We need a tablet dissolution tester for small pharma quality labs, mostly in the UK. It's the bench machine that stirs tablets with paddles in one-litre glass vessels hanging in warm water. Six stations have to be stirred together, and a seventh vessel holds blank medium at the same temperature. It has to meet USP <711>, apparatus 2: standard paddles, blade 25 ± 2 mm above the vessel's bottom, shaft within 2 mm of the vessel's axis, speed within 4%. Give us 25 to 250 rpm. The vessels are bought: 102 mm bore, 170 mm deep, 128 mm flange, 4 mm thick. A usual fill is 900 ml, and the bath must stand above it. Labs have their own flow-through heater on the bench, so just leave a place for its two hoses and a probe.

Between tests people must be able to lift any vessel straight out with the paddles still fitted, and sample through the lids during a run. Clearing the vessels should take no more than 20 seconds and no heavy lifting. Each shaft should carry up to 0.3 kg of extra attachment. Anything that moves under power may press a hand with 150 N at most (IEC 61010-1), and one red button must stop it all. Expect steam, splashes and dilute hydrochloric acid every day.

Bench space is tight: 750 mm long, 500 mm front to back leaving loose leads aside, 1150 mm high, and 55 kg dry so two people can place it. It runs from a 230 V socket with a UK plug. We'll sell about 80 a year at a middle price, so running cost and repair matter, but so does tooling. Processes and suppliers are up to you.

---

**What the standard and the bench ask for**

Three load cases matter: the head hanging off its guide, a hand under or over the moving head, and an empty vessel that wants to float. I put the complete head at 184 N with paddles, lids and 0.3 kg on each shaft, an estimate to be weighed. The hardest accuracy target is the 2 mm between shaft and vessel, because the shafts hang from something that moves away after every test.

**Two rows, and one head over six of them**

Seven vessels in one row at 145 mm pitch need 6 × 145 + 128 = 998 mm, over the 750 mm limit. Two rows of four openings fit a 655 mm frame. Six are stirred, the seventh holds the blank and the eighth takes the hoses and probe, in an open acrylic liner. The head drives only the six.

Lifting each paddle by hand would mean gauging six heights per test, so all six rise together. A vessel's bottom must rise 166 mm to clear the plate. With 350 mm of lift the blades then stand 39 mm above its rim. That leaves about 17 mm to carry it over the clip screws.

**One column behind the bath**

Two end columns would carry the head more stiffly, but they need two screws kept in step and crowd the heater's end. One column at the rear leaves the front and both ends open. It pays with an overhang: 184 N taken at mid-head, 181 mm forward, gives 33 N m.

Two hardened 25 mm rods carry this. With the head down, the carriage's middle is 155 mm above the clamp, so the rods tilt 33,000 × 155 / (205,000 × 38,350) = 0.00065 rad. The blade, 367 mm lower, moves 0.24 mm. Rods of 16 mm would be six times softer and give 1.4 mm, most of the allowance. Four LM25UU bushings, 72 mm apart on each rod, see 33 / 0.072 / 2 = 230 N each, against a catalogue rating near 980 N.

The rods are pinched in a milled 6061 bracket, bolted to four bushes in the rear rails, 90 × 205 mm apart. The bushes are welded through both tube walls, then milled in one plane, so weld distortion doesn't tilt the column.

**Lifting without crushing a hand**

A fully balanced manual head would drift as attachments change, so I use a 24 V worm gearmotor with a brake, a 1:1 belt and a Tr16 × 4 screw. At 300 rpm that is 20 mm/s, or 17.5 s for full travel. The screw hangs from a pair of angular-contact bearings, so its load is tension; its foot bearing floats.

Going down, the screw must not pull. The head stands on the nut, which has 16 mm of free drop on two shoulder screws. A switch stops the motor when the nut leaves the head. Only weight can then press: 184 N is too much, so a gas spring takes 40 N at the top of travel and leaves 144 N. A much stronger spring would fail to seat the head. With its paddles alone it weighs 156 N, and 156 − 53 − 60 N of drag leaves 43 N on its stop collar.

Going up takes 184 − 40 + 60 = 204 N at most. That needs 204 × 0.004 / (2π × 0.46) = 0.28 N m at the screw, against 0.45 N m from the motor. The current limit is trimmed on each run-in machine until the bare head stalls at 140 N on a gauge. I expect at least 230 N of thrust to remain as friction rises. At up to 52% efficiency the screw isn't surely self-locking, so the brake holds the head.

Pleated bellows keep splashes off the rods. The upper one starts in a pocket 45 mm deep and has 76 mm left at full lift, 2.6 mm a fold. On the hood's roof it would have 31 mm for 29 folds.

**Six shafts at one speed**

Six motors would need six controls. One 70 W motor drives a countershaft at 5:1, and one toothed belt runs round seven equal 24-tooth pulleys, so the spindles can't differ in speed. Top speed is 3000 / 5 = 600 rpm. The motor gives 0.22 × 5 = 1.1 N m; I allow 0.5 N m for all six with seals and belt. A 500-line encoder still gives about 1,000 pulses a second at 25 rpm.

Each spindle has two 6002 bearings 53 mm apart. The blade hangs 274 mm below the lower one, so bearing play grows about fivefold; a wave washer takes it out. A slit 316 collet inside a round nut, whose knurl isn't in the model yet, sets paddle height.

The chassis is 6 mm aluminium plate with two 8 × 30 mm ribs. Its seven housing seats, dowel hole and dowel slot are cut in one set-up, so the shafts keep their places relative to the carriage.

**Vessels, lids and bath**

A bonded acrylic collar of 119.2 mm centres each vessel in its 120 mm opening to 0.4 mm. An empty vessel displaces 1.08 litres and weighs about 0.4 kg, so it floats. Three quarter-turn clips hold each stirred one.

The lids of the six stirred vessels ride up on the blades, guided by a 10.5 mm bore on the 9.5 mm shaft. Every lid has three ports.

The tank is 6 mm float glass, bonded with silicone: clear, scratch-resistant and free of tooling. If only the floor seam held a wall, 194 mm of water would stress it to 2 MPa. A fill of 900 ml stands 127 mm deep, 209 mm above the bench; the bath stands at 217 mm.

**Making 80 a year**

- The frame is sawn 304 tube, TIG welded and passivated.
- Plates and sheet-metal brackets are laser-cut, which allows small batches; bends suit standard press-brake tools.
- Hood, tray and top cover are vacuum formed in flame-retardant ABS, with draft and rounded edges, then routed.
- Spindles, housings, collars and lids are turned.
- Only the clip is injection moulded: 18 × 80 = 1,440 a year, with draft and a parting line under its wing.
- Motors, bearings, screw, belts, glass and supply are bought.

**Wiring above the water**

Mains enters the rear of the head through gland, fuse, switch and filter to a 24 V, 200 W supply. The branches draw about 5.5 A, or 132 W. Only 24 V leaves the head, in a coiled lead to the lift motor. The red button drops a relay that feeds both motors and the brake, which then closes and holds the head. A guard over the spindle belt keeps most of the 24 V leads above the mains cores. The price is a mains lead that travels with the head.

**Assembly and service**

Frame, tank, plate and vessels come first, then bracket, rods and lower bellows. The head is built on the bench with seven bearing cartridges and lowered over the rods. Top plate, screw bearings and lift motor follow, then gas spring and leads. Cartridges come out singly. With plate and paddles off and the head up, the tank lifts out.

**Check against the brief**

- Stations: met, six stirred and one blank; the eighth opening serves the heater.
- Size: met, 655 long, 431 front to back without leads, 1030 mm high at both ends of travel.
- Mass: met on an estimated 47 kg; to be weighed.
- Paddles: main sizes met, a 74.5 mm blade (74 to 75) on a 9.5 mm shaft (9.4 to 10.1).
- Blade height: set to 25 mm with a gauge, but ± 2 mm isn't shown: the home switch can let the stirrers run 2.8 − 1 = 1.8 mm above the seat. Its gap must grow to 1.5 mm.
- Shaft to vessel axis: to be tested. Vessel play is 0.4 mm and rod tilt 0.24 mm; ribs and machining add to that.
- Speed range: met at the top; 4% accuracy and steadiness at 25 rpm to be tested.
- Vessel removal: met, with 39 mm over the rim as the vessel leaves the plate and 17 mm as it passes over the clip screws.
- Lift time: met at rated speed, (350 + 10) / 20 = 18 s with the nut's free run; opening the clips has still to be timed.
- Extra 0.3 kg a shaft: met, 204 N to lift against 230 N expected.
- Hand force: 144 N down on estimated weights, a thin margin that a gas spring 6 N weaker with age uses up; one of 50 N would leave 134 N. Upwards set at 140 N. Both to be tested on each machine.
- Stop button: met for the lift. It cuts the power to both motors, but the stirrers then coast and need a brake unless the buyer allows that.
- Bath level: met for 900 ml; a full litre needs the bath topped up.
- Temperature: to be tested with the lab's heater, 37 ± 0.5 °C in all seven vessels.
- Sampling: met through the lid ports, but with the head down only 110 mm stay free above the lids, so a long tube must be bent or flexible.
- Acid and steam: to be tested, as is heat under the closed hood. The 303 spindles, chuck nuts and thumb nuts pit in acid vapour and must become 316; the 1.5 mm gaps round the spindles need seals.
- Supply: met, 230 V with a BS 1363 plug.
- Price: not costed.

Some weak spots stay open until the buyer has answered. The blank vessel has no clips and needs its lid on and about 0.6 litres in it before it goes into the bath. The bath has no drain and is siphoned. A stirred vessel's lid comes off only with its paddle, which must then be gauged again. The stirrers coast to rest after a stop.

Before release I weigh the complete head, measure the force on a hand both ways and see that the head seats with its paddles alone.

design.py (build123d, millimetres) builds the pieces and their assembly, and ends with product, the parts list, where each made piece names the folder of its shop programs. Its other words: bodies: what moves as one, the first standing still; joins: how the copies of a body hold; joints: a tree, each at 0 in the pose drawn; holds_by: the pair that keeps a setting, or hand, or load; lifts_off: kept on by its weight, or free to be pulled out; stops: copies that meet at the end of a range; couples: gears, screws, belts and cables; followers: pushed along until they touch; springs: their two ends; cables: drawn only; order: each copy with the way it comes from, and how far; show: about six seconds of the product at work; comes_out: pulls right out; slings: cloth or cord fast to two bodies; carries: the load of its use; yearly: how many are made in a year; spec: the ratings, loads, sizes and flows of such a product; drives: what moves each axis; tools: tool points with their payload; unit: two parts of one bought reducer or screw. Part 1 of 4:

FILE: design.py
import math
from functools import cache
from itertools import accumulate
from typing import NamedTuple

from build123d import *


UP, DOWN, FORE, AFT, LEFT, RIGHT = (0, 0, 1), (0, 0, -1), (1, 0, 0), (-1, 0, 0), (0, -1, 0), (0, 1, 0)
LOW = (Align.CENTER, Align.CENTER, Align.MIN)
HIGH = (Align.CENTER, Align.CENTER, Align.MAX)
SIDES = (-1, 1)
PITCH = {3: 0.5, 4: 0.7, 5: 0.8, 6: 1, 8: 1.25}  # ISO 261 coarse threads
CLEAR = {3: 3.4, 4: 4.5, 5: 5.5, 6: 6.6, 8: 9}  # ISO 273 clearance holes
CORE = {3: 2.5, 4: 3.3, 5: 4.2, 6: 5, 8: 6.8}  # tap drills
SHEET, BEND_R = 1.5, 1.5
BRACKET_T = 2  # brackets that carry a gland or a motor; bent at one thickness
RIM_GAP = 0.2  # between a formed shell's trimmed rim and its plate

# Bath frame
TUBE, TUBE_WALL, TUBE_R = 25, 1.5, 2
FRAME_W, FRAME_L, FRAME_H = 355, 655, 242
FOOT_H, LOW_RAIL_Z = 3, 24.5
ROW_X, STATION_PITCH = 75, 145
FRAME_Y = STATION_PITCH / 2
RAIL_X, RAIL_Y, TOP_RAIL_Z = (FRAME_W - TUBE) / 2, (FRAME_L - TUBE) / 2, FRAME_H - TUBE / 2
LEG_L = FRAME_H - TUBE - FOOT_H
MOUNT_Y, MOUNT_HOLE, MOUNT_RIM_D, MOUNT_RIM_T, MOUNT_PILOT_D, MOUNT_PILOT_L, MOUNT_PLAY = 45, 14, 18, 6, 12, 4, 0.1  # bushes for the column
DOWEL_D, DOWEL_ALONG, DOWEL_SEAT, DOWEL_HOLE = 4, 140, 3.95, 4.1  # tight in a rail's thin walls, they locate the vessel plate
FLOOR_Z = LOW_RAIL_Z - TUBE / 2

# Tank
GLASS, SEAM, MAT_T = 6, 1, 5
# With all vessels in, the bath is filled to the top rails' lower edge; the rim lies 23 higher, behind them
TANK_W, TANK_L, TANK_WALL_H = FRAME_W - 2 * TUBE - 4, FRAME_L - 2 * TUBE - 4, 217
TANK_Z = FLOOR_Z + MAT_T
WELL_W, WELL_L, WELL_H, WELL_T, WELL_R, WELL_Y = 268, 120, 182, 3, 15, 305

# Vessel plate and stations
PLATE_T, OPENING_D = 3, 120
PLATE_TOP = FRAME_H + PLATE_T
STATIONS = [(side * ROW_X, row * STATION_PITCH) for side in SIDES for row in (-1, 0, 1)]
BLANK, SERVICE = (ROW_X, 2 * STATION_PITCH), (-ROW_X, 2 * STATION_PITCH)
THUMB_X, THUMB_HOLE = 152, 9
THUMBS = [(a * THUMB_X, FRAME_Y + b * RAIL_Y) for a in SIDES for b in SIDES] + [(RAIL_X, 90), (-RAIL_X, 125)]
CLIP_R, CLIP_FOOT, CLIP_WING, CLIP_H, CLIP_AF, CLIP_BOSS, WING_L, WING_W = 75, 7.2, 3, 17, 15, 11, 34, 16
CLIP_BORE, CLIP_CORE, CLIP_DRAFT = 5.3, 9, 1
CLIP_ANGLES = [(225, 315, 72)] * 3 + [(45, 135, 315)] + [(45, 135, 252)] * 2
# Vessel to USP <711>: bore 98 to 106, 160 to 210 high
VESSEL_BORE, VESSEL_WALL, VESSEL_DEPTH, VESSEL_RIM_D, VESSEL_RIM_T = 102, 2.5, 170, 128, 4
# The collar leaves 2 of the flange free for the fingers, and its neck has room to swell by 0.5 in the bath
VESSEL_COLLAR_D, VESSEL_COLLAR_T, VESSEL_COLLAR_BORE, VESSEL_NECK_D, VESSEL_NECK_L = 124, 3, 108, OPENING_D - 0.8, 7
VESSEL_Z = PLATE_TOP + VESSEL_COLLAR_T
LID_Z = VESSEL_Z + VESSEL_RIM_T
LID_D, LID_T, LID_HOLE, LID_PORT_R = 128, 3, 38, 29
LID_RISE, LID_SHOULDER_D, LID_SPIGOT, LID_SPIGOT_L = 4, 110, 99, 5  # the rim passes over the clips' wings
LID_FLOOR, LID_FLOOR_D, LID_BOSS_D, LID_HUB_D, LID_HUB_Z, LID_GUIDE = -9, 34, 44, 20, -24, 10.5  # the hole narrows to a guide on the shaft, above a litre's level
LID_TOP = LID_RISE + LID_T
# Paddle to USP <711> apparatus 2
SHAFT_D, SHAFT_L, BLADE_TOP, BLADE_FOOT, BLADE_H, BLADE_T, BLADE_R, BLADE_GAP = 9.5, 263, 74.5, 42, 19, 4, 41.5, 25
SLOT_W = BLADE_T + 0.1
PADDLE_Z = LID_Z - VESSEL_DEPTH + BLADE_GAP
PADDLE_ANGLES = (114, 60, 170, 21, 80, 140)

# Column; x is measured from its axis
COLUMN_X, STROKE = -186, 350
ROD_D, ROD_Y, ROD_FOOT_Z = 25, 42, 250  # shafting 25 h6, hardened and ground as sold
BRACKET_REAR, BRACKET_FRONT, BRACKET_W, BRACKET_TOP, BRACKET_R = -26, 19, 120, 320, 10
BLOCK_Z, STEM_T = FRAME_H + 1, 20
STEM_FRONT = -FRAME_W / 2 - MOUNT_RIM_T - COLUMN_X
STEM_REAR = STEM_FRONT - STEM_T
PINCH_X, PINCH_Z, SLIT_W, SLIT_Z = -17.5, (287, 308), 3, 270
FOOT_SEAT_D, FOOT_BEARING_W, FOOT_FLOAT = 26, 8, 1.5  # a 6000 bearing that floats each way: only the thrust pair locates the screw
FOOT_SEAT_H = FOOT_BEARING_W + 2 * FOOT_FLOAT
BELLOWS_REAR, BELLOWS_FRONT, BELLOWS_W, FOLD, FOLDS = -36, 46, 164, 11, 29
LOWER_BELLOWS_FRONT, LOWER_FOLD, LOWER_FOLDS = 33, 10, 27  # behind the tank, which lifts out, and the rising lids
BELLOWS_SCREWS, SCREW_WAY = [(-14, side * 17) for side in SIDES], 20
FRAME_SCREWS, LEDGE_SCREWS = [(5, side * 77) for side in SIDES], [(-31, side * 40) for side in SIDES]
# The switches surely see any metal at 1.6 and none beyond 2.8; their gaps are set by the thread
NUT_SENSOR_Z, UPPER_SENSOR, HOME_SENSOR, SENSOR_L, SENSOR_GAP, HOME_GAP = 20, (24, -30), (11, -63), 50, 0.7, 1
HOME_W, HOME_DROP, HOME_REAR, HOME_WEB, HOME_SLOT = 14, 58, -23, -1, (33, 6)  # the home switch's bracket, and the slot for its lead
HOME_SCREWS = [(x, HOME_SENSOR[1]) for x in (-18, -10)]
COLLAR_D, COLLAR_T = 42, 12
GAS_X, GAS_Z, GAS_MOUTH = -52, (45, 486), 30
TOP_Z, TOP_T, TOP_L, TOP_W, TOP_X, TOP_R = 924, 6, 200, 176, 57, 8
DECK_Z = TOP_Z + TOP_T
COVER_H, COVER_DRAFT, COVER_WALL, COVER_SCREW_X, COVER_SCREW_H = 100, 6, 2.9, 53, 5
COVER_SLOPE = math.degrees(math.atan2(COVER_DRAFT, COVER_H))
CLEAT = (14, 24, 12)
LEAD_Y, LEAD_H, LEAD_X, LEAD_W = 58, 18, -37, 28
LIFT_CENTRES, LIFT_ANGLE, LIFT_PULLEY_Z = 100, 24, 44
LIFT_MOTOR_AT = (LIFT_CENTRES * math.cos(math.radians(LIFT_ANGLE)), LIFT_CENTRES * math.sin(math.radians(LIFT_ANGLE)))
LIFT_FEET = [(a * 33, b * 20) for a in SIDES for b in SIDES]
SLIDE_T, SLIDE_TRAVEL, SLIDE_SCREWS = 6, 4, [(41, -6), (41, 28)]
SLIDE_OUTLINE = [(31, -16), (62, -16), (130, 12), (130, 68), (53, 68), (53, 38), (31, 38)]
SCREW_D, SCREW_LEAD, SCREW_END_D, LIFT_PULLEY_BORE = 16, 4, 10, 8  # Tr16x4 to ISO 2904, whose root is 11.5

# Head; heights are measured from the top of the chassis
HEAD_Z, CHASSIS_T = 409, 6
HEAD_REAR, HEAD_FRONT, HEAD_L, HOOD_H, HOOD_DRAFT, HOOD_R, SKIN = -192, 182, 486, 131, 3, 6, 3.35
STEP_H, NOSE_X, RISER_X = 68, 164, (67, 51)
HOOD_SLOPE = math.degrees(math.atan2(HOOD_DRAFT, HOOD_H))
PLUG_AT, PLUG_HOLE = (-81, 83), 16
# The upper bellows stands in a pocket, where it closes to 2.6 a fold at full lift
POCKET_H, POCKET_REAR, POCKET_FRONT, POCKET_W = 45, BELLOWS_REAR - 1 - SHEET, BELLOWS_FRONT + 1.5, BELLOWS_W + 4
SHROUD_REAR, SHROUD_FRONT, SHROUD_W = POCKET_REAR - SHEET, POCKET_FRONT + SHEET, POCKET_W + 2 * SHEET
NOTCH_X, NOTCH_W = COLUMN_X + SHROUD_FRONT + 1, SHROUD_W + 2
TRAY_NOTCH = (2 * (COLUMN_X + LOWER_BELLOWS_FRONT + 3 - HEAD_REAR), BELLOWS_W + 8, 7)
TRAY_WALL, PILLAR_L = 2.5, 35
TRAY_H, TRAY_LIP, TRAY_NOSE_X, TRAY_DRAFT, TRAY_R, DIMPLE_H, TRAY_HOLE = 34, 6, 152, (3, 5), 4, 3.5, 18
HOOD_BLOCK, BLOCK_REACH = (26, 20, 20), 18.5
HOOD_FIXINGS = [(133, side * (HEAD_L / 2 - SKIN - BLOCK_REACH), 90 * side) for side in SIDES] + [(HEAD_REAR + SKIN + BLOCK_REACH, side * 110, 180) for side in SIDES]
CARRIAGE_REAR, CARRIAGE_FRONT, CARRIAGE_W, LEDGE_H = POCKET_REAR, 24, 152, HOOD_H - POCKET_H
TURRET_REAR, TURRET_W, CAP_FRONT = -23, 132, 30
BUSH_D, BUSH_L = 40, 59  # LM25UU ball bushings
NUT_D, NUT_L, NUT_FLANGE_T, NUT_PIN_X = 22, 32, 8, 16
NUT_PIN_D, NUT_PIN_L, NUT_PIN_THREAD = 6, 30, 9.5  # ISO 7379 shoulder screws, whose heads keep the nut captive
NUT_DROP = NUT_PIN_L - CHASSIS_T - NUT_FLANGE_T
CARRIAGE_BOLTS = [(x, side * y) for x, y in ((-29, 40), (17, 19)) for side in SIDES]
CARRIAGE_DOWELS = [(-29, side * 20) for side in SIDES]
CARRIAGE_DOWEL_D, DOWEL_SLOT_TRAVEL, DOWEL_SLOT_PLAY = 5, 2, 0.02  # one dowel locates the chassis, the other clocks it in a slot
CARRIAGE_COVER_SCREWS, POCKET_SCREWS = ([(side * 66, z) for side in SIDES] for z in (70, 111))
RIB_REAR, RIB_FRONT, RIB_T, RIB_H, RIB_SIDE_X, RIB_FOOT_X = -221, 100, 8, 30, (-27, 17), (-128, -45, 25, 90)
RIB_Y = (CARRIAGE_W + RIB_T) / 2

# Spindle drive, but for the spindle's neck and its nut
HOUSING_D, FLANGE_D, FLANGE_T, FLANGE_R, SEAT_D, SPIGOT_PLAY = 38, 56, 5, 23.5, 32, 0.05
GROOVE_D, GROOVE_W = 33.7, 1.3  # DIN 472 circlip for a 32 bore
BEARING_Z, BEARING_W, BEARING_BORE, BARREL_D = (-32, 21), 9, 15, 18  # 6002 bearings
JOURNAL_D = BEARING_BORE + 0.01  # ground to m5
NOSE_Z, NOSE_D, NECK_D, SOCKET_D, SOCKET_END = -102, 14, 12.5, 9.55, -14
SPANNER_D, SPANNER_AF, SPANNER_Z = 14.8, 13, (-54, -42)  # a 13 spanner to ISO 691 holds the spindle against the chuck nut
PULLEY_Z, REDUCTION_Z, PULLEY_H, PULLEY_BORE, FLAT, SET_H = 36, 84, 20.5, 12, 0.5, 3.3
BELT_PITCH, BELT_W, BELT_T, BELT_UP = 5, 9, 1.7, 9  # HTD 5M
CHUCK_D, CHUCK_Z, COLLET_SLIT = 21, -110.5, 1
COUNTER_AT, MOTOR_AT = (0, -STATION_PITCH), (0, -15.6)
IDLERS, IDLER_D, IDLER_Z, IDLER_TRAVEL = [(-37.5, -108), (37.5, -108), (-41, 52), (41, 52)], 30, 46, 12
MOTOR_D, MOTOR_L, MOTOR_HOLE, MOTOR_BOLTS, MOTOR_PILOT = 52, 92, 64, 13.5, 22
SADDLE_H, SADDLE_W, SADDLE_SPAN, SADDLE_L, SADDLE_TRAVEL = 80, 56, 72, 112, 5
SADDLE_FEET = [(a * 18, b * 48) for a in SIDES for b in SIDES]

# Electrics, but for the glands, the leads and the red button
PANEL_X, PANEL_Y, PANEL_W, PANEL_H, PANEL_FOOT = -185, 184, 88, 98, 22
PANEL_SCREWS = [(15, -32), (15, -4), (15, 36)]
MAINS_AT, COIL_AT, FUSE_AT, ROCKER_AT, EARTH_AT = (14, 23), (14, 51), (14, 78), (-16, 72), (-18, 36)
REAR_NOTCH, REAR_NOTCH_Y = (63, 180, 7), PANEL_Y + 0.5
CHASSIS_EARTH = (-128, 174)  # the paint is masked round it
# To IEC 61010-1, 6.5.2: a serrated washer under every nut, a tag for every wire, and the cord's tag first, under a nut of its own.
EARTH_T = {"Earth washer": 0.5, "Earth nut": 3.2, "Earth tag": 0.8}
LOCKED = [("Earth washer", 0), ("Earth nut", 0)]  # piece, and its turn on the stud
PANEL_STACK = [*LOCKED, ("Earth tag", 180), *LOCKED, ("Earth tag", 90), *LOCKED]
CHASSIS_STACK = [*LOCKED, *(("Earth tag", angle) for angle in (0, 90, 180)), *LOCKED]
FILTER_AT, FILTER_HOLES = (-118, 205), [(-27, 0), (27, 0)]
SUPPLY_AT, SUPPLY_HOLES = (137, 80), [(21, -92), (-21, -92), (21, 92)]
BOARD_T, CONTROL_SIZE, CONTROL_AT, CONTROL_H = 1.6, (90, 130), (-3, 165), 65
CONTROL_HOLES = [(a * 40, b * 59) for a in SIDES for b in SIDES]
VH_PITCH = 3.96  # JST VH
# reference: piece, series, ways, middle of the pin row, angle
SOCKETS = {"J1": ("Supply plug", "VH", 2, (30, 44), 0), "J2": ("Stirrer plug", "VH", 2, (-26, -48), 0), "J3": ("Encoder plug", "XH", 4, (-24, -59), 0),
           "J4": ("Lift plug", "VH", 7, (-37, 34), 90), "J5": ("Sensor plug", "XH", 6, (-39, -41), 90), "J6": ("Panel plug", "XH", 10, (12, -59), 0),
           "J7": ("Stop plug", "XH", 2, (38, -42), 90)}
# The guard covers the spindle belt and keeps the 24 V leads above the mains cores; every run is tied down
GUARD_H, GUARD_W, GUARD_ENDS, GUARD_R, GUARD_WAY = 60, 205, (-175, 232), 3, 12
GUARD_PILLARS = [(side * 74, y) for side in SIDES for y in (-100, 222)]
TIE_BASE, TIE_T, TIE_BORE, TIE_H, TIE_REACH = 13, 2, 6.5, 5.5, 9
MOTOR_RUN, SENSOR_RUN, ROOF_RUN, HOME_RUN = -40, -85, 10, -114  # x of the runs along y
MAINS_RUN, SUPPLY_RUN, SUPPLY_DROP = 188, 208, 56  # y of the runs along x, and where the 24 V pair passes the guard
GUARD_TIES = [(MOTOR_RUN, 15), (MOTOR_RUN, 62), (SENSOR_RUN, 25), (SENSOR_RUN, 70)]
ROOF_TIES = [(ROOF_RUN, y) for y in (56, 105, 130)]
TIE_SADDLES = [*((x, MAINS_RUN, 90) for x in (-55, 15, 85)), (90, SUPPLY_RUN, 90), (HOME_RUN, -38, 180)]  # x, y and the way to the screw
RISER = Plane((sum(RISER_X) / 2, 0, (STEP_H + HOOD_H) / 2), x_dir=RIGHT, z_dir=(HOOD_H - STEP_H, 0, RISER_X[0] - RISER_X[1]))
FASCIA = (210, 42)
DISPLAY_SCREWS = [(u, side * 15) for u in (-98, -25, 48) for side in SIDES]
FASCIA_SCREWS = [(98, side * 15) for side in SIDES]
DISPLAY_U, DISPLAY_WINDOW, KEYS_U, KEY_HOLE, STOP_U, STOP_HOLE = -66, (50, 19), (-16, -3, 10, 23, 36), 9, 72, 16
HOOD_WINDOW, HOOD_WINDOW_U, HOOD_STOP_HOLE = (137, 24, 3.5), -25, 25
DISPLAY_BOARD, DISPLAY_BOARD_U, DISPLAY_SPACER, DISPLAY_SOCKET = (156, 39), -25, 8, (35, 13)


# ---------------------------------------------------------------- features that many pieces share
class Bore(NamedTuple):
    """A drilled hole: its mouth, its direction, the drill and the depth at full diameter, and what follows the drill."""
    at: tuple
    along: tuple
    d: float
    depth: float
    through: bool = True
    tap: float = 0
    tap_depth: float = 0
    pitch: float = 0
    sink: float = 0
    ream: float = 0
    flat: bool = False


def clearance(at, along, size, depth, sunk=False):
    return Bore(at, along, CLEAR[size], depth, sink=2.24 * size * sunk)  # countersunk to ISO 10642


def tapped_through(at, along, size, depth):
    return Bore(at, along, CORE[size], depth, tap=size, tap_depth=depth)


def tapped(at, along, size, depth):
    return Bore(at, along, CORE[size], depth + 3 * PITCH[size], False, size, depth)


def section(outside, inside=()):
    """Half section of a turned piece from (diameter, z) points, both lists rising; a third number is the radius of the arc that reaches the point."""
    points = [*outside, *(inside or [(0, outside[0][1]), (0, outside[-1][1])])[::-1]]
    with BuildSketch(Plane.XZ) as sketch:
        with BuildLine():
            for a, b in zip(points, points[1:] + points[:1]):
                ends = (a[0] / 2, a[1]), (b[0] / 2, b[1])
                if len(b) > 2:
                    RadiusArc(*ends, -b[2])
                elif ends[0] != ends[1]:
                    Line(*ends)
        make_face()
    return sketch.sketch


def stepped(start, steps, edge=0.5, inside=False):
    """Points of a stepped shaft or bore from (diameter, z of its end) pairs, with a chamfer on each corner that stands out."""
    way, points = -1 if inside else 1, []
    for k, (d, end) in enumerate(steps):
        rises = [way * (d - steps[n][0]) / 2 if 0 <= n < len(steps) else 9 for n in (k - 1, k + 1)]
        a, b = (edge if rise > 1.2 else 0 for rise in rises)
        points += [(d - 2 * way * a, start)] * bool(a) + [(d, start + a), (d, end - b)] + [(d - 2 * way * b, end)] * bool(b)
        start = end
    return points


def holes(bores):
    """The room that drills, taps, reamers and countersinks leave."""
    rooms = []
    for b in bores:
        wide, end = b.tap or b.ream or b.d, b.depth + 0.5 * b.through
        step = end if b.through else b.tap_depth or (end - 1 if b.ream else end)
        wall = [(b.sink, -0.5), (b.sink, 0), (wide, (b.sink - wide) / 2)] if b.sink else [(wide, -0.5)]
        wall += [(wide, step)] + ([(b.d, step), (b.d, end)] if step < end else [])
        tip = end if b.through or b.flat else end + 0.3 * b.d
        outline = Wire.make_polygon([(0, 0, -0.5), *((d / 2, 0, z) for d, z in wall), (0, 0, tip)])
        rooms.append(facing(b.at, b.along) * Solid.revolve(Face(outline), 360, Axis.Z))
    return rooms


def facing(at, way):
    return Plane(tuple(at), z_dir=tuple(way)).location


def polar(r, angle, centre=(0, 0)):
    return centre[0] + r * math.cos(math.radians(angle)), centre[1] + r * math.sin(math.radians(angle))


def around(centre, offsets):
    return [(centre[0] + x, centre[1] + y) for x, y in offsets]


def strip(line, t, r, plane):
    """Section of bent sheet along its middle line, with square bends of inside radius r."""
    with BuildSketch(plane) as sketch:
        points = [Vector(p) for p in line]
        normals = [Vector(-(b - a).Y, (b - a).X).normalized() * (t / 2) for a, b in zip(points, points[1:])]
        shifts = [normals[0], *(a + b for a, b in zip(normals, normals[1:])), normals[-1]]
        Polygon(*[p - s for p, s in zip(points, shifts)], *[p + s for p, s in zip(points, shifts)][::-1], align=None)
        for p, s, a, b in zip(points[1:], shifts[1:], normals, normals[1:]):
            inward = s if a.cross(b).Z > 0 else -s
            fillet(sketch.vertices().sort_by_distance(p + inward)[0], r)
            fillet(sketch.vertices().sort_by_distance(p - inward)[0], r + t)
    return sketch.sketch


def tube_section():
    with BuildSketch(Plane.YZ) as sketch:
        RectangleRounded(TUBE, TUBE, TUBE_R)
        RectangleRounded(TUBE - 2 * TUBE_WALL, TUBE - 2 * TUBE_WALL, TUBE_R - TUBE_WALL, mode=Mode.SUBTRACT)
    return sketch.sketch


def turned(outside, inside=(), bores=()):
    with BuildPart() as part:
        revolve(section(outside, inside), Axis.Z)
        if bores:
            add(holes(bores), mode=Mode.SUBTRACT)
    return part.part


def ring(outer, inner, height):
    return turned([(outer, 0), (outer, height)], [(inner, 0), (inner, height)])


# ---------------------------------------------------------------- frame, tank and vessel plate
RAIL_HOLES = [Bore((-FRAME_Y + side * MOUNT_Y, TUBE / 2, 0), LEFT, MOUNT_HOLE, TUBE) for side in SIDES]
# These are reamed after welding, in a jig that sits on the column's bushes.
REAR_DOWEL, FRONT_DOWEL = (Bore((along, 0, TUBE / 2), DOWN, DOWEL_D - 0.2, TUBE, ream=DOWEL_SEAT) for along in (DOWEL_ALONG, -DOWEL_ALONG))


def rail(length, mitred=False, bores=()):
    with BuildPart() as part:
        extrude(tube_section(), length / 2, both=True)
        for side in SIDES if mitred else ():
            split(bisect_by=Plane((side * (length - TUBE) / 2, 0, 0), z_dir=(side, -1, 0)), keep=Keep.BOTTOM)
        if bores:
            add(holes(bores), mode=Mode.SUBTRACT)
    return part.part


def make_leg():
    return rail(LEG_L)


def make_top_front_rail():
    return rail(FRAME_L, True, [FRONT_DOWEL])


def make_top_rear_rail():
    return rail(FRAME_L, True, [*RAIL_HOLES, REAR_DOWEL])


def make_top_end_rail():
    return rail(FRAME_W, True)


def make_low_front_rail():
    return rail(FRAME_L - 2 * TUBE)


def make_low_rear_rail():
    return rail(FRAME_L - 2 * TUBE, False, RAIL_HOLES)


def make_low_end_rail():
    return rail(FRAME_W - 2 * TUBE)


MOUNT_TOP = MOUNT_RIM_T + MOUNT_PILOT_L
MOUNT_OUT = stepped(-TUBE, [(MOUNT_HOLE - MOUNT_PLAY, 0), (MOUNT_RIM_D, MOUNT_RIM_T), (MOUNT_PILOT_D - MOUNT_PLAY, MOUNT_TOP)])
MOUNT_BORE = Bore((0, 0, MOUNT_TOP), DOWN, CORE[8], TUBE + MOUNT_TOP, False, 8, 18)


def make_column_bush():  # welded through both walls of a rail; the four shoulders and pilots are then milled in one plane
    return turned(MOUNT_OUT, bores=[MOUNT_BORE])


def make_tank_tray():
    with BuildPart() as part:
        with BuildSketch():
            Rectangle(2 * RAIL_X, 2 * RAIL_Y)
            with GridLocations(2 * RAIL_X, 2 * RAIL_Y, 2, 2):
                RectangleRounded(TUBE + 2, TUBE + 2, 2, mode=Mode.SUBTRACT)
        extrude(amount=SHEET)
    return part.part


def make_tank_mat():
    with BuildPart() as part:
        with BuildSketch():
            RectangleRounded(TANK_W, TANK_L, 3)
        extrude(amount=MAT_T)
    return part.part


WELL_LINE = [((WELL_T - WELL_W) / 2, WELL_H), ((WELL_T - WELL_W) / 2, WELL_T / 2), ((WELL_W - WELL_T) / 2, WELL_T / 2), ((WELL_W - WELL_T) / 2, WELL_H)]


def make_heater_well():
    """A liner under the eighth opening, where the two hoses and the probe of a flow-through heater come in. That is an appliance of its own,
    with pump, thermostat, cut-out and mains lead: it stands on the bench, out of the head's way, and keeps its vibration from the vessels."""
    with BuildPart() as part:
        extrude(strip(WELL_LINE, WELL_T, WELL_R, Plane.XZ), WELL_L / 2, both=True)
    return part.part


CLIPS = [(polar(CLIP_R, angle, station), angle) for station, angles in zip(STATIONS, CLIP_ANGLES) for angle in angles]
DOWELS = [(side * RAIL_X, FRAME_Y + DOWEL_ALONG) for side in SIDES]
PLATE_BORES = [*(tapped_through((*at, PLATE_T), DOWN, 5, PLATE_T) for at, _ in CLIPS), Bore((*DOWELS[0], PLATE_T), DOWN, DOWEL_HOLE, PLATE_T, sink=DOWEL_D + 1)]


def make_vessel_plate():
    with BuildPart() as part:
        with BuildSketch():
            with Locations((0, FRAME_Y)):
                RectangleRounded(FRAME_W, FRAME_L, 2)
            with Locations((COLUMN_X, 0)):
                RectangleRounded(2 * BRACKET_FRONT + 4, BRACKET_W + 4, BRACKET_R, mode=Mode.SUBTRACT)
            with Locations(*STATIONS, BLANK, SERVICE):
                Circle(OPENING_D / 2, mode=Mode.SUBTRACT)
            with Locations(*THUMBS):
                Circle(THUMB_HOLE / 2, mode=Mode.SUBTRACT)  # play for the welded studs
            with Locations(DOWELS[1]):
                SlotCenterToCenter(2, DOWEL_D + 0.2, mode=Mode.SUBTRACT)
        extrude(amount=PLATE_T)
        add(holes(PLATE_BORES), mode=Mode.SUBTRACT)
    return part.part


def make_clip():
    """A quarter turn brings the wing over the vessel's flange, under the lid's rim."""
    taper = math.tan(math.radians(CLIP_DRAFT))
    with BuildPart() as part:
        with BuildSketch(Plane.XY.offset(CLIP_FOOT)):
            with BuildLine():
                for side in SIDES:
                    CenterArc((side * (WING_L - WING_W) / 2, 0), WING_W / 2, 90 - 90 * side, 90)
                    Line((side * (WING_L - WING_W) / 2, side * WING_W / 2), (0, side * WING_W / 2))
                    TangentArc((0, side * WING_W / 2), (-side * WING_L / 2, 0), tangent=(-side, 0))
            make_face()
        extrude(amount=CLIP_WING)
        with BuildSketch(Plane.XY.offset(CLIP_FOOT)):
            RegularPolygon(CLIP_AF / 2, 6, major_radius=False)
        extrude(amount=-CLIP_FOOT, taper=CLIP_DRAFT)
        with Locations((0, 0, CLIP_FOOT)):
            Cone(CLIP_BOSS / 2, CLIP_BOSS / 2 - taper * (CLIP_H - CLIP_FOOT), CLIP_H - CLIP_FOOT, align=LOW)
            Cone(CLIP_BORE / 2, CLIP_BORE / 2 + taper / 2 * (CLIP_H - CLIP_FOOT), CLIP_H - CLIP_FOOT, align=LOW, mode=Mode.SUBTRACT)
        Cone(CLIP_CORE / 2 + taper * CLIP_FOOT, CLIP_CORE / 2, CLIP_FOOT, align=LOW, mode=Mode.SUBTRACT)
        circles = part.edges().filter_by(GeomType.CIRCLE).filter_by_position(Axis.Z, CLIP_FOOT, CLIP_FOOT + CLIP_WING)
        fillet([edge for edge in circles if CLIP_BORE / 2 + 1 < edge.radius < CLIP_BOSS / 2], 1)
    return part.part


THUMB_OUT = [(13, 0), (14, 0.5), (14, 3), (11, 4.5), (11, 7), (15, 7), (16, 7.5), (16, 14), (1, 18)]
THUMB_BORE = tapped((0, 0, 0), UP, 5, 11)


def make_thumb_nut():
    return turned(THUMB_OUT, bores=[THUMB_BORE])


VESSEL_COLLAR_OUT = [(VESSEL_NECK_D - 3, -VESSEL_NECK_L), (VESSEL_NECK_D, 3 - VESSEL_NECK_L), (VESSEL_NECK_D, 0), *stepped(0, [(VESSEL_COLLAR_D, VESSEL_COLLAR_T)], 0.3)]
VESSEL_COLLAR_IN = stepped(-VESSEL_NECK_L, [(VESSEL_COLLAR_BORE, VESSEL_COLLAR_T)], inside=True)


def make_vessel_collar():
    """Bonded true to the vessel's bore, it centres the vessel to 0.4 and lifts out freely. Clips hold the stirred vessels down, and 0.6 litres of medium the blank."""
    return turned(VESSEL_COLLAR_OUT, VESSEL_COLLAR_IN)


LID_OUT = [*stepped(LID_HUB_Z, [(LID_HUB_D, LID_FLOOR - LID_T), (LID_BOSS_D, -LID_SPIGOT_L)], 1)[:-2], (LID_BOSS_D, -LID_SPIGOT_L), (LID_SPIGOT - 6, -LID_SPIGOT_L), (LID_SPIGOT, -1), (LID_SPIGOT, 0),
           (LID_SHOULDER_D, 0), (LID_SHOULDER_D, LID_RISE), (LID_D, LID_RISE), (LID_D, LID_TOP - 2), (LID_D - 4, LID_TOP, 2)]
LID_WELL = [(LID_FLOOR_D, LID_FLOOR), (LID_HOLE, LID_TOP - 0.5), (LID_HOLE + 1, LID_TOP)]
LID_IN = [(LID_GUIDE + 2, LID_HUB_Z), (LID_GUIDE, LID_HUB_Z + 1), (LID_GUIDE, LID_FLOOR), *LID_WELL]
LID_PORTS = [Bore((*polar(LID_PORT_R, angle), LID_TOP), DOWN, d, LID_TOP + LID_SPIGOT_L) for angle, d in ((191, 8), (283, 5), (45, 5))]  # sampling tube, thermometer, return tube


def make_lid():
    """Its hub rides up on the blade. The shaft keeps it within 0.5 of the middle and 4 degrees of level, and the spigot's cone leads it back into the vessel."""
    return turned(LID_OUT, LID_IN, LID_PORTS)


SHAFT_OUT = stepped(0, [(SHAFT_D, SHAFT_L)])


def make_paddle_shaft():
    with BuildPart() as part:
        revolve(section(SHAFT_OUT), Axis.Z)
        Box(2 * SHAFT_D, SLOT_W, BLADE_H, align=LOW, mode=Mode.SUBTRACT)
    return part.part


def make_blade():
    with BuildPart() as part:
        with BuildSketch():
            with BuildLine():
                for side in SIDES:
                    RadiusArc((side * BLADE_FOOT / 2, 0), (side * BLADE_TOP / 2, BLADE_H), -side * BLADE_R)
                Line((-BLADE_FOOT / 2, 0), (BLADE_FOOT / 2, 0))
                Line((-BLADE_TOP / 2, BLADE_H), (BLADE_TOP / 2, BLADE_H))
            make_face()
        extrude(amount=BLADE_T)
    return part.part


# ---------------------------------------------------------------- column
MOUNTS = [(side * MOUNT_Y, z) for z in (LOW_RAIL_Z, TOP_RAIL_Z) for side in SIDES]
MOUNT_SINK, PINCH_SINK = 9, 6
ROD_SEATS = [Bore((0, side * ROD_Y, BRACKET_TOP), DOWN, ROD_D, BRACKET_TOP - ROD_FOOT_Z, False, sink=ROD_D + 1, flat=True) for side in SIDES]
FOOT_SEAT = Bore((0, 0, BRACKET_TOP), DOWN, FOOT_SEAT_D, FOOT_SEAT_H, False, sink=FOOT_SEAT_D + 1, flat=True)
BRACKET_BORES = [
    *ROD_SEATS, FOOT_SEAT,
    *(tapped((*at, BRACKET_TOP), DOWN, 4, 8) for at in BELLOWS_SCREWS),
    *(clearance((STEM_REAR, y, z), FORE, 8, STEM_T) for y, z in MOUNTS),
    *(Bore((STEM_REAR, y, z), FORE, 14, MOUNT_SINK, False, flat=True) for y, z in MOUNTS),
    *(Bore((STEM_FRONT, y, z), AFT, MOUNT_PILOT_D, MOUNT_PILOT_L + 0.5, False, flat=True) for y, z in MOUNTS),
    tapped_through((STEM_REAR, 0, GAS_Z[0]), FORE, 8, STEM_T),
    *(bore for side in SIDES for z in PINCH_Z for at, way in [((PINCH_X, side * BRACKET_W / 2, z), (0, -side, 0))] for bore in (
        Bore(at, way, 10.5, PINCH_SINK, False, flat=True), Bore(at, way, CLEAR[6], BRACKET_W / 2 - ROD_Y, False, flat=True), tapped(at, way, 6, 33)))]


def make_column_bracket():
    """A clamp block for the rods, on a stem that is bolted to both rear rails."""
    with BuildPart() as part:
        with BuildSketch(Plane.XZ):
            Polygon((STEM_REAR, FLOOR_Z), (STEM_FRONT, FLOOR_Z), (STEM_FRONT, BLOCK_Z), (BRACKET_FRONT, BLOCK_Z), (BRACKET_FRONT, BRACKET_TOP), (BRACKET_REAR, BRACKET_TOP),
                    (BRACKET_REAR, BLOCK_Z + STEM_REAR - BRACKET_REAR), (STEM_REAR, BLOCK_Z), align=None)
        extrude(amount=BRACKET_W / 2, both=True)
        for side in SIDES:
            with BuildSketch(Plane.XY.offset(BLOCK_Z)):
                with Locations((BRACKET_FRONT, side * BRACKET_W / 2)):
                    Rectangle(2 * BRACKET_R, 2 * BRACKET_R)
                with Locations((BRACKET_FRONT - BRACKET_R, side * (BRACKET_W / 2 - BRACKET_R))):
                    Circle(BRACKET_R, mode=Mode.SUBTRACT)
            extrude(amount=BRACKET_TOP - BLOCK_Z, mode=Mode.SUBTRACT)
        with BuildSketch(Plane.YZ.offset(BRACKET_REAR)):
            with Locations(*[(side * ROD_Y, BRACKET_TOP) for side in SIDES]):
                SlotCenterToCenter(2 * (BRACKET_TOP - SLIT_Z), SLIT_W, 90)
        extrude(amount=-BRACKET_REAR - ROD_D / 2 + 1, mode=Mode.SUBTRACT)
        for room in holes(BRACKET_BORES):
            add(room, mode=Mode.SUBTRACT)
    return part.part


ROD_L = TOP_Z - ROD_FOOT_Z
ROD_OUT, ROD_BORE = stepped(0, [(ROD_D, ROD_L)], 1), tapped((0, 0, ROD_L), DOWN, 8, 18)


def make_guide_rod():
    return turned(ROD_OUT, bores=[ROD_BORE])


COLLAR_OUT, COLLAR_IN = stepped(0, [(COLLAR_D, COLLAR_T)]), stepped(0, [(ROD_D + 0.05, COLLAR_T)], inside=True)
COLLAR_WAYS = (AFT, RIGHT)
COLLAR_SCREWS = [tapped_through((x * COLLAR_D / 2, y * COLLAR_D / 2, COLLAR_T / 2), (-x, -y, 0), 6, (COLLAR_D - ROD_D) / 2) for x, y, _ in COLLAR_WAYS]


def make_stop_collar():
    return turned(COLLAR_OUT, COLLAR_IN, COLLAR_SCREWS)


def oblong(rear, front, width, r):
    with BuildSketch() as sketch:
        with Locations(((rear + front) / 2, 0)):
            RectangleRounded(front - rear, width, r)
    return sketch.sketch


def column_holes(way):
    """Ways for the lead screw and the rods, and holes for two screws."""
    with BuildSketch() as sketch:
        Circle(way / 2)
        with Locations((0, -ROD_Y), (0, ROD_Y)):
            Circle(ROD_D / 2 + 1)
        with Locations(*BELLOWS_SCREWS):
            Circle(CLEAR[4] / 2)
    return sketch.sketch


def make_bellows_plate():  # the foot bearing passes through it, and it is the home switch's target
    with BuildPart() as part:
        with BuildSketch():
            add(oblong(BELLOWS_REAR, LOWER_BELLOWS_FRONT, BELLOWS_W, 1))
            add(column_holes(FOOT_SEAT_D + 2), mode=Mode.SUBTRACT)
        extrude(amount=SHEET)
    return part.part


def make_bushing_cap():  # it keeps the bushings in, and is the upper limit switch's target
    with BuildPart() as part:
        with BuildSketch():
            add(oblong(TURRET_REAR, CAP_FRONT, TURRET_W, 3))
            add(column_holes(SCREW_WAY), mode=Mode.SUBTRACT)
        extrude(amount=SHEET)
    return part.part


def bellows_window(screws):
    """Room for the carriage's turret and its cap, and holes for two screws."""
    with BuildSketch() as sketch:
        add(oblong(TURRET_REAR - 1, CAP_FRONT + 1, TURRET_W + 2, 1))
        with Locations(*screws):
            Circle(CLEAR[3] / 2)
    return sketch.sketch


def make_bellows_frame():
    with BuildPart() as part:
        with BuildSketch():
            add(oblong(BELLOWS_REAR, BELLOWS_FRONT, BELLOWS_W, 1))
            add(bellows_window(FRAME_SCREWS), mode=Mode.SUBTRACT)
        extrude(amount=SHEET)
    return part.part


POCKET_LINE = [(POCKET_REAR + SHEET / 2, POCKET_H), (POCKET_REAR + SHEET / 2, SHEET / 2), (POCKET_FRONT + SHEET / 2, SHEET / 2), (POCKET_FRONT + SHEET / 2, POCKET_H)]
POCKET_BORES = [tapped_through((POCKET_REAR, y, z - LEDGE_H), FORE, 3, SHEET) for y, z in POCKET_SCREWS]  # three threads: the screws are tightened to 0.4 N m only


def make_bellows_foot():  # the floor and walls of the bellows' pocket; the rear wall takes the cover's upper screws
    with BuildPart() as part:
        extrude(strip(POCKET_LINE, SHEET, BEND_R, Plane.XZ), POCKET_W / 2 - BEND_R, both=True)
        extrude(bellows_window(LEDGE_SCREWS), SHEET, dir=UP, mode=Mode.SUBTRACT)
        add(holes(POCKET_BORES), mode=Mode.SUBTRACT)
    return part.part


FLANGE_ANGLES, HOUSING_TURN = (60, 180, 300), 30
FLANGE_BOLTS = [polar(FLANGE_R, angle) for angle in FLANGE_ANGLES]
SCREW_SPIGOT = 28
CLEAT_BOLTS = [(-CLEAT[0] + 5, side * 8) for side in SIDES]
CLEAT_PLACES = [Location((COVER_SCREW_X, side * (TOP_W / 2 - COVER_WALL), 0), (0, 0, 90 * side)) for side in SIDES]
LEAD_SCREWS = [(LEAD_X + 16, LEAD_Y + side * 8 + 2) for side in SIDES]
STRIP_AT, STRIP_HOLES = (30, 62), [(0, -17), (0, 17)]
TOP_SEAT = Bore((0, 0, TOP_T), DOWN, SCREW_SPIGOT, TOP_T, sink=SCREW_SPIGOT + 1)
TOP_BORES = [
    *(clearance((0, side * ROD_Y, TOP_T), DOWN, 8, TOP_T) for side in SIDES),
    *(tapped_through((*at, TOP_T), DOWN, 4, TOP_T) for at in FLANGE_BOLTS),
    *(tapped_through((*at, TOP_T), DOWN, 5, TOP_T) for at in SLIDE_SCREWS),
    *(tapped_through((*at, TOP_T), DOWN, 3, TOP_T) for at in LEAD_SCREWS + around(STRIP_AT, STRIP_HOLES) + FRAME_SCREWS),
    *(tapped_through(tuple((place * Pos(*at, TOP_T)).position), DOWN, 3, TOP_T) for place in CLEAT_PLACES for at in CLEAT_BOLTS),
    Bore((*UPPER_SENSOR, TOP_T), DOWN, 7, TOP_T, tap=8, tap_depth=TOP_T, pitch=1)]


def make_top_plate():
    with BuildPart() as part:
        with BuildSketch():
            with Locations((TOP_X, 0)):
                RectangleRounded(TOP_L, TOP_W, TOP_R)
            with Locations((77, -71)):
                Circle(7, mode=Mode.SUBTRACT)  # air for the lift motor
        extrude(amount=TOP_T)
        add(holes([TOP_SEAT, *TOP_BORES]), mode=Mode.SUBTRACT)
    return part.part


SLIDE_BORES = [tapped_through((*at, SLIDE_T), DOWN, 4, SLIDE_T) for at in around(LIFT_MOTOR_AT, LIFT_FEET)]


def make_motor_slide():  # it carries the lift motor, and tensions its belt
    with BuildPart() as part:
        with BuildSketch() as sketch:
            Polygon(*SLIDE_OUTLINE, align=None)
            fillet(sketch.vertices(), 4)
            with Locations(*SLIDE_SCREWS):
                SlotCenterToCenter(SLIDE_TRAVEL, 6, mode=Mode.SUBTRACT)
        extrude(amount=SLIDE_T)
        add(holes(SLIDE_BORES), mode=Mode.SUBTRACT)
    return part.part


FLANGE_BORES = [clearance((*at, FLANGE_T), DOWN, 4, FLANGE_T) for at in FLANGE_BOLTS]
THRUST_Z, THRUST_D, THRUST_W, THRUST_GROOVE_D, THRUST_NUT_H = 3, 30, 9, 31.4, 5  # pair of 7200 bearings under a DIN 472 circlip
THRUST_CLIP_Z = THRUST_Z + 2 * THRUST_W
SCREW_HOUSING_OUT = stepped(-5, [(SCREW_SPIGOT - SPIGOT_PLAY, 0), (FLANGE_D, FLANGE_T), (HOUSING_D, 26)])
SCREW_HOUSING_IN = stepped(-5, [(22, THRUST_Z - 1), (25, THRUST_Z), (THRUST_D, THRUST_CLIP_Z), (THRUST_GROOVE_D, THRUST_CLIP_Z + GROOVE_W), (THRUST_D, 26)], 0.4, True)


def make_screw_housing():
    return turned(SCREW_HOUSING_OUT, SCREW_HOUSING_IN, FLANGE_BORES)


def wall_block(size, slope, bores):
    """A length of bar that ends at x = 0, sawn to the lean of the wall that it meets."""
    length, width, height = size
    with BuildPart() as part:
        with BuildSketch(Plane.XZ):
            Polygon((-length, 0), (0, 0), (-height * math.tan(math.radians(slope)), height), (-length, height), align=None)
        extrude(amount=width / 2, both=True)
        add(holes(bores), mode=Mode.SUBTRACT)
    return part.part


COVER_NORMAL = Vector(COVER_H, 0, COVER_DRAFT).normalized()
CLEAT_FACE = Vector(-COVER_SCREW_H * COVER_DRAFT / COVER_H, 0, COVER_SCREW_H)
CLEAT_BORES = [tapped(tuple(CLEAT_FACE), tuple(-COVER_NORMAL), 3, 8), *(clearance((*at, CLEAT[2]), DOWN, 3, CLEAT[2]) for at in CLEAT_BOLTS)]


def make_cover_cleat():
    return wall_block(CLEAT, COVER_SLOPE, CLEAT_BORES)


@cache
def cover_skin():
    with BuildPart() as part:
        with BuildSketch():
            with Locations((TOP_X, 0)):
                Rectangle(TOP_L, TOP_W)
        extrude(amount=COVER_H, taper=COVER_SLOPE)
        fillet(part.edges().filter_by_position(Axis.Z, 1, COVER_H), TOP_R)
    return part.part


COVER_SCREWS = [place * facing(CLEAT_FACE + COVER_NORMAL * COVER_WALL, COVER_NORMAL) for place in CLEAT_PLACES]
COVER_BORES = [clearance(tuple(place.position), tuple(-place.z_axis.direction), 3, COVER_WALL) for place in COVER_SCREWS]
COVER_NOTCH = (22, 2 * LEAD_H + 22, 5)


def make_top_cover():
    with BuildPart() as part:
        add(cover_skin())
        offset(amount=-COVER_WALL, openings=part.faces().sort_by(Axis.Z)[0])
        split(bisect_by=Plane.XY.offset(RIM_GAP))
        with BuildSketch(Plane.YZ.offset(TOP_X - TOP_L / 2)):
            with Locations((LEAD_Y, 0)):
                RectangleRounded(*COVER_NOTCH)
        extrude(amount=6, mode=Mode.SUBTRACT)
        add(holes(COVER_BORES), mode=Mode.SUBTRACT)
    return part.part


LEAD_LINE = [(BRACKET_T / 2, LEAD_H + 14), (BRACKET_T / 2, BRACKET_T / 2), (21, BRACKET_T / 2)]


def make_lead_bracket():
    with BuildPart() as part:
        extrude(strip(LEAD_LINE, BRACKET_T, BRACKET_T, Plane.XZ), LEAD_W / 2, both=True)
        add(holes([Bore((0, 0, LEAD_H), FORE, 12.2, BRACKET_T), *(clearance((x - LEAD_X, y - LEAD_Y, BRACKET_T), DOWN, 3, BRACKET_T) for x, y in LEAD_SCREWS)]), mode=Mode.SUBTRACT)
    return part.part


# ---------------------------------------------------------------- head
COLUMN = (COLUMN_X, 0)
NUT_PINS = [(side * NUT_PIN_X, 0) for side in SIDES]
CARTRIDGES = [*STATIONS, COUNTER_AT]
CARTRIDGE_BOLTS = [polar(FLANGE_R, angle + HOUSING_TURN, at) for at in CARTRIDGES for angle in FLANGE_ANGLES]
TIE_SCREWS = [polar(TIE_REACH, angle, at) for *at, angle in TIE_SADDLES]
RIB_BOLTS = [(x, side * RIB_Y) for side in SIDES for x in RIB_FOOT_X]
CHASSIS_SEATS = [Bore((*at, CHASSIS_T), DOWN, HOUSING_D, CHASSIS_T, sink=HOUSING_D + 1) for at in CARTRIDGES]
DOWEL_AT, DOWEL_SLOT_AT = around(COLUMN, CARRIAGE_DOWELS)
CHASSIS_DOWEL = Bore((*DOWEL_AT, CHASSIS_T), DOWN, CARRIAGE_DOWEL_D - 0.2, CHASSIS_T, ream=CARRIAGE_DOWEL_D, flat=True)
CHASSIS_BORES = [
    *(tapped_through((*at, CHASSIS_T), DOWN, 4, CHASSIS_T) for at in CARTRIDGE_BOLTS + around(MOTOR_AT, SADDLE_FEET) + around((PANEL_X, PANEL_Y), PANEL_SCREWS) + around(FILTER_AT, FILTER_HOLES)),
    tapped_through((*CHASSIS_EARTH, CHASSIS_T), DOWN, 4, CHASSIS_T),
    *(tapped_through((*at, CHASSIS_T), DOWN, 3, CHASSIS_T) for at in around(SUPPLY_AT, SUPPLY_HOLES) + around(CONTROL_AT, CONTROL_HOLES)),
    *(tapped_through((*at, CHASSIS_T), DOWN, 3, CHASSIS_T) for at in around(COLUMN, HOME_SCREWS) + GUARD_PILLARS + TIE_SCREWS),
    *(clearance((*at, 0), UP, 6, CHASSIS_T, True) for at in around(COLUMN, CARRIAGE_BOLTS)),
    *(clearance((*at[:2], 0), UP, 4, CHASSIS_T) for at in RIB_BOLTS + HOOD_FIXINGS)]


def dowel_slot():
    with BuildSketch() as sketch:
        with Locations(DOWEL_SLOT_AT):
            SlotCenterToCenter(DOWEL_SLOT_TRAVEL, CARRIAGE_DOWEL_D + DOWEL_SLOT_PLAY, rotation=90)
    return sketch.sketch


def make_chassis():
    with BuildPart() as part:
        with BuildSketch() as sketch:
            with Locations(((HEAD_REAR + HEAD_FRONT) / 2, 0)):
                RectangleRounded(HEAD_FRONT - HEAD_REAR - 2, HEAD_L - 2, HOOD_R - 1)
            with Locations(COLUMN):
                RectangleRounded(-2 * SHROUD_REAR, SHROUD_W, 3)
                Circle(NUT_D / 2 + 0.5, mode=Mode.SUBTRACT)
                SlotCenterToCenter(2 * NUT_PIN_X, CLEAR[NUT_PIN_D], mode=Mode.SUBTRACT)  # the nut's shoulder screws pass through to the carriage
            with Locations(*[(COLUMN_X, side * ROD_Y) for side in SIDES]):
                Circle(ROD_D / 2 + 1.5, mode=Mode.SUBTRACT)
            with Locations(MOTOR_AT):
                Circle(MOTOR_HOLE / 2, mode=Mode.SUBTRACT)
            with Locations(*IDLERS[:3]):
                Circle(CLEAR[6] / 2, mode=Mode.SUBTRACT)
            with Locations(IDLERS[3]):
                SlotCenterToCenter(IDLER_TRAVEL, CLEAR[6], mode=Mode.SUBTRACT)  # tensions the spindle belt
            with Locations((COLUMN_X + HOME_SENSOR[0] + HOME_SLOT[0] / 2, HOME_SENSOR[1])):
                SlotCenterToCenter(*HOME_SLOT, mode=Mode.SUBTRACT)
            add(dowel_slot(), mode=Mode.SUBTRACT)
        extrude(amount=CHASSIS_T)
        add(holes([*CHASSIS_SEATS, CHASSIS_DOWEL, *CHASSIS_BORES]), mode=Mode.SUBTRACT)
    return part.part


HOME_LINE = [(HOME_REAR, -BRACKET_T / 2), (HOME_WEB, -BRACKET_T / 2), (HOME_WEB, BRACKET_T / 2 - HOME_DROP), (HOME_SENSOR[0] + 9, BRACKET_T / 2 - HOME_DROP)]


def make_home_bracket():  # it hangs under the chassis, inside the lower bellows
    with BuildPart() as part:
        extrude(strip(HOME_LINE, BRACKET_T, BRACKET_T, Plane.XZ), HOME_W / 2, both=True)
        add(holes([Bore((HOME_SENSOR[0], 0, -HOME_DROP), UP, 8.5, BRACKET_T), *(clearance((x, 0, 0), DOWN, 3, BRACKET_T) for x, _ in HOME_SCREWS)]), mode=Mode.SUBTRACT)
    return part.part

BUSH_SEATS = [Bore((0, side * ROD_Y, HOOD_H), DOWN, BUSH_D, HOOD_H, sink=BUSH_D + 1) for side in SIDES]
CARRIAGE_BORES = [
    *BUSH_SEATS, Bore((0, 0, HOOD_H), DOWN, NUT_D + 1, HOOD_H),
    *(tapped((*at, HOOD_H), DOWN, 4, 8) for at in BELLOWS_SCREWS),
    *(tapped((*at, 0), UP, 6, 16) for at in CARRIAGE_BOLTS),
    *(Bore((*at, 0), UP, CARRIAGE_DOWEL_D - 0.2, 12, False, ream=CARRIAGE_DOWEL_D) for at in CARRIAGE_DOWELS),
    *(tapped((*at, 0), UP, 5, NUT_PIN_THREAD + 1.5) for at in NUT_PINS),
    *(tapped((x, side * CARRIAGE_W / 2, RIB_H / 2), (0, -side, 0), 5, 12) for x in RIB_SIDE_X for side in SIDES),
    *(tapped((CARRIAGE_REAR, y, z), FORE, 4, 8) for y, z in CARRIAGE_COVER_SCREWS),
    tapped((CARRIAGE_REAR, 0, GAS_Z[1] - HEAD_Z), FORE, 8, 14)]
SENSOR_BORE = Bore((CARRIAGE_FRONT, 0, NUT_SENSOR_Z), AFT, 7, CARRIAGE_FRONT - NUT_D / 2 + 1, tap=8, tap_depth=CARRIAGE_FRONT - NUT_D / 2 + 1, pitch=1)
LEDGE_BORES = [tapped((*at, LEDGE_H), DOWN, 3, 7) for at in LEDGE_SCREWS]


def turret_outline():
    return oblong(TURRET_REAR, CARRIAGE_FRONT, TURRET_W, 3)


def make_carriage():  # its turret rises into the upper bellows
    with BuildPart() as part:
        with Locations(((CARRIAGE_REAR + CARRIAGE_FRONT) / 2, 0)):
            Box(CARRIAGE_FRONT - CARRIAGE_REAR, CARRIAGE_W, LEDGE_H, align=LOW)
        extrude(turret_outline(), HOOD_H, dir=UP)
        add(holes([*CARRIAGE_BORES, *LEDGE_BORES, SENSOR_BORE]), mode=Mode.SUBTRACT)
    return part.part


BUSH_SPACER_OUT = stepped(0, [(BUSH_D - 0.2, HOOD_H - 2 * BUSH_L)])
BUSH_SPACER_IN = stepped(0, [(30, HOOD_H - 2 * BUSH_L)], inside=True)


def make_bush_spacer():
    return turned(BUSH_SPACER_OUT, BUSH_SPACER_IN)


RIB_BORES = [*(tapped((x, 0, 0), UP, 4, 12) for x in RIB_FOOT_X), *(clearance((COLUMN_X + x, RIB_T / 2, RIB_H / 2), LEFT, 5, RIB_T) for x in RIB_SIDE_X)]


def make_rib():
    with BuildPart() as part:
        with Locations(((RIB_REAR + RIB_FRONT) / 2, 0)):
            Box(RIB_FRONT - RIB_REAR, RIB_T, RIB_H, align=LOW)
        add(holes(RIB_BORES), mode=Mode.SUBTRACT)
    return part.part


SHROUD_X, SHROUD_Y = POCKET_REAR - SHEET / 2, (POCKET_W + SHEET) / 2
SHROUD_LINE = [(SHROUD_FRONT, SHROUD_Y), (SHROUD_X, SHROUD_Y), (SHROUD_X, -SHROUD_Y), (SHROUD_FRONT, -SHROUD_Y)]


def make_carriage_cover():
    with BuildPart() as part:
        extrude(strip(SHROUD_LINE, SHEET, BEND_R, Plane.XY), HOOD_H, dir=UP)
        add(holes([*(clearance((x, side * (SHROUD_Y + SHEET / 2), RIB_H / 2), (0, -side, 0), 5, SHEET) for x in RIB_SIDE_X for side in SIDES),
                   *(clearance((SHROUD_REAR, y, z), FORE, 4, SHEET) for y, z in CARRIAGE_COVER_SCREWS),
                   *(clearance((SHROUD_REAR, y, z), FORE, 3, SHEET) for y, z in POCKET_SCREWS),
                   clearance((SHROUD_REAR, 0, GAS_Z[1] - HEAD_Z), FORE, 8, SHEET)]), mode=Mode.SUBTRACT)
    return part.part


WAVE_Z = BEARING_Z[1] + BEARING_W
CLIP_Z = WAVE_Z + 1
HOUSING_OUT = stepped(BEARING_Z[0] - 3, [(HOUSING_D - SPIGOT_PLAY, 0), (FLANGE_D, FLANGE_T), (HOUSING_D, PULLEY_Z - 1)])
HOUSING_IN = stepped(BEARING_Z[0] - 3, [(17, BEARING_Z[0] - 1), (27, BEARING_Z[0]), (SEAT_D, CLIP_Z), (GROOVE_D, CLIP_Z + GROOVE_W), (SEAT_D, PULLEY_Z - 1)], 0.4, True)


def make_spindle_housing():
    return turned(HOUSING_OUT, HOUSING_IN, FLANGE_BORES)


SLEEVE_L = BEARING_Z[1] - BEARING_Z[0] - BEARING_W - 0.2  # short of the upper ring, so that the wave washer preloads both bearings
SLEEVE_OUT, SLEEVE_IN = stepped(0, [(SEAT_D - 0.2, SLEEVE_L)], 0.3), stepped(0, [(28, SLEEVE_L)], 0.3, True)


def make_bearing_spacer():
    return turned(SLEEVE_OUT, SLEEVE_IN)


JOURNALS = [(JOURNAL_D, BEARING_Z[0] + BEARING_W), (BARREL_D, BEARING_Z[1]), (JOURNAL_D, PULLEY_Z)]
NOSE_L, NECK_END = 7, -CHASSIS_T - TRAY_H
SPINDLE_OUT = stepped(NOSE_Z, [(NOSE_D, NOSE_Z + NOSE_L), (NECK_D, SPANNER_Z[0]), (SPANNER_D, NECK_END), *JOURNALS, (PULLEY_BORE, PULLEY_Z + PULLEY_H)])
SPINDLE_SOCKET = Bore((0, 0, NOSE_Z), UP, 9.3, SOCKET_END - NOSE_Z + 1, False, sink=10.5, ream=SOCKET_D)
COUNTERSHAFT_OUT = stepped(BEARING_Z[0], [*JOURNALS, (PULLEY_BORE, REDUCTION_Z + PULLEY_H)])
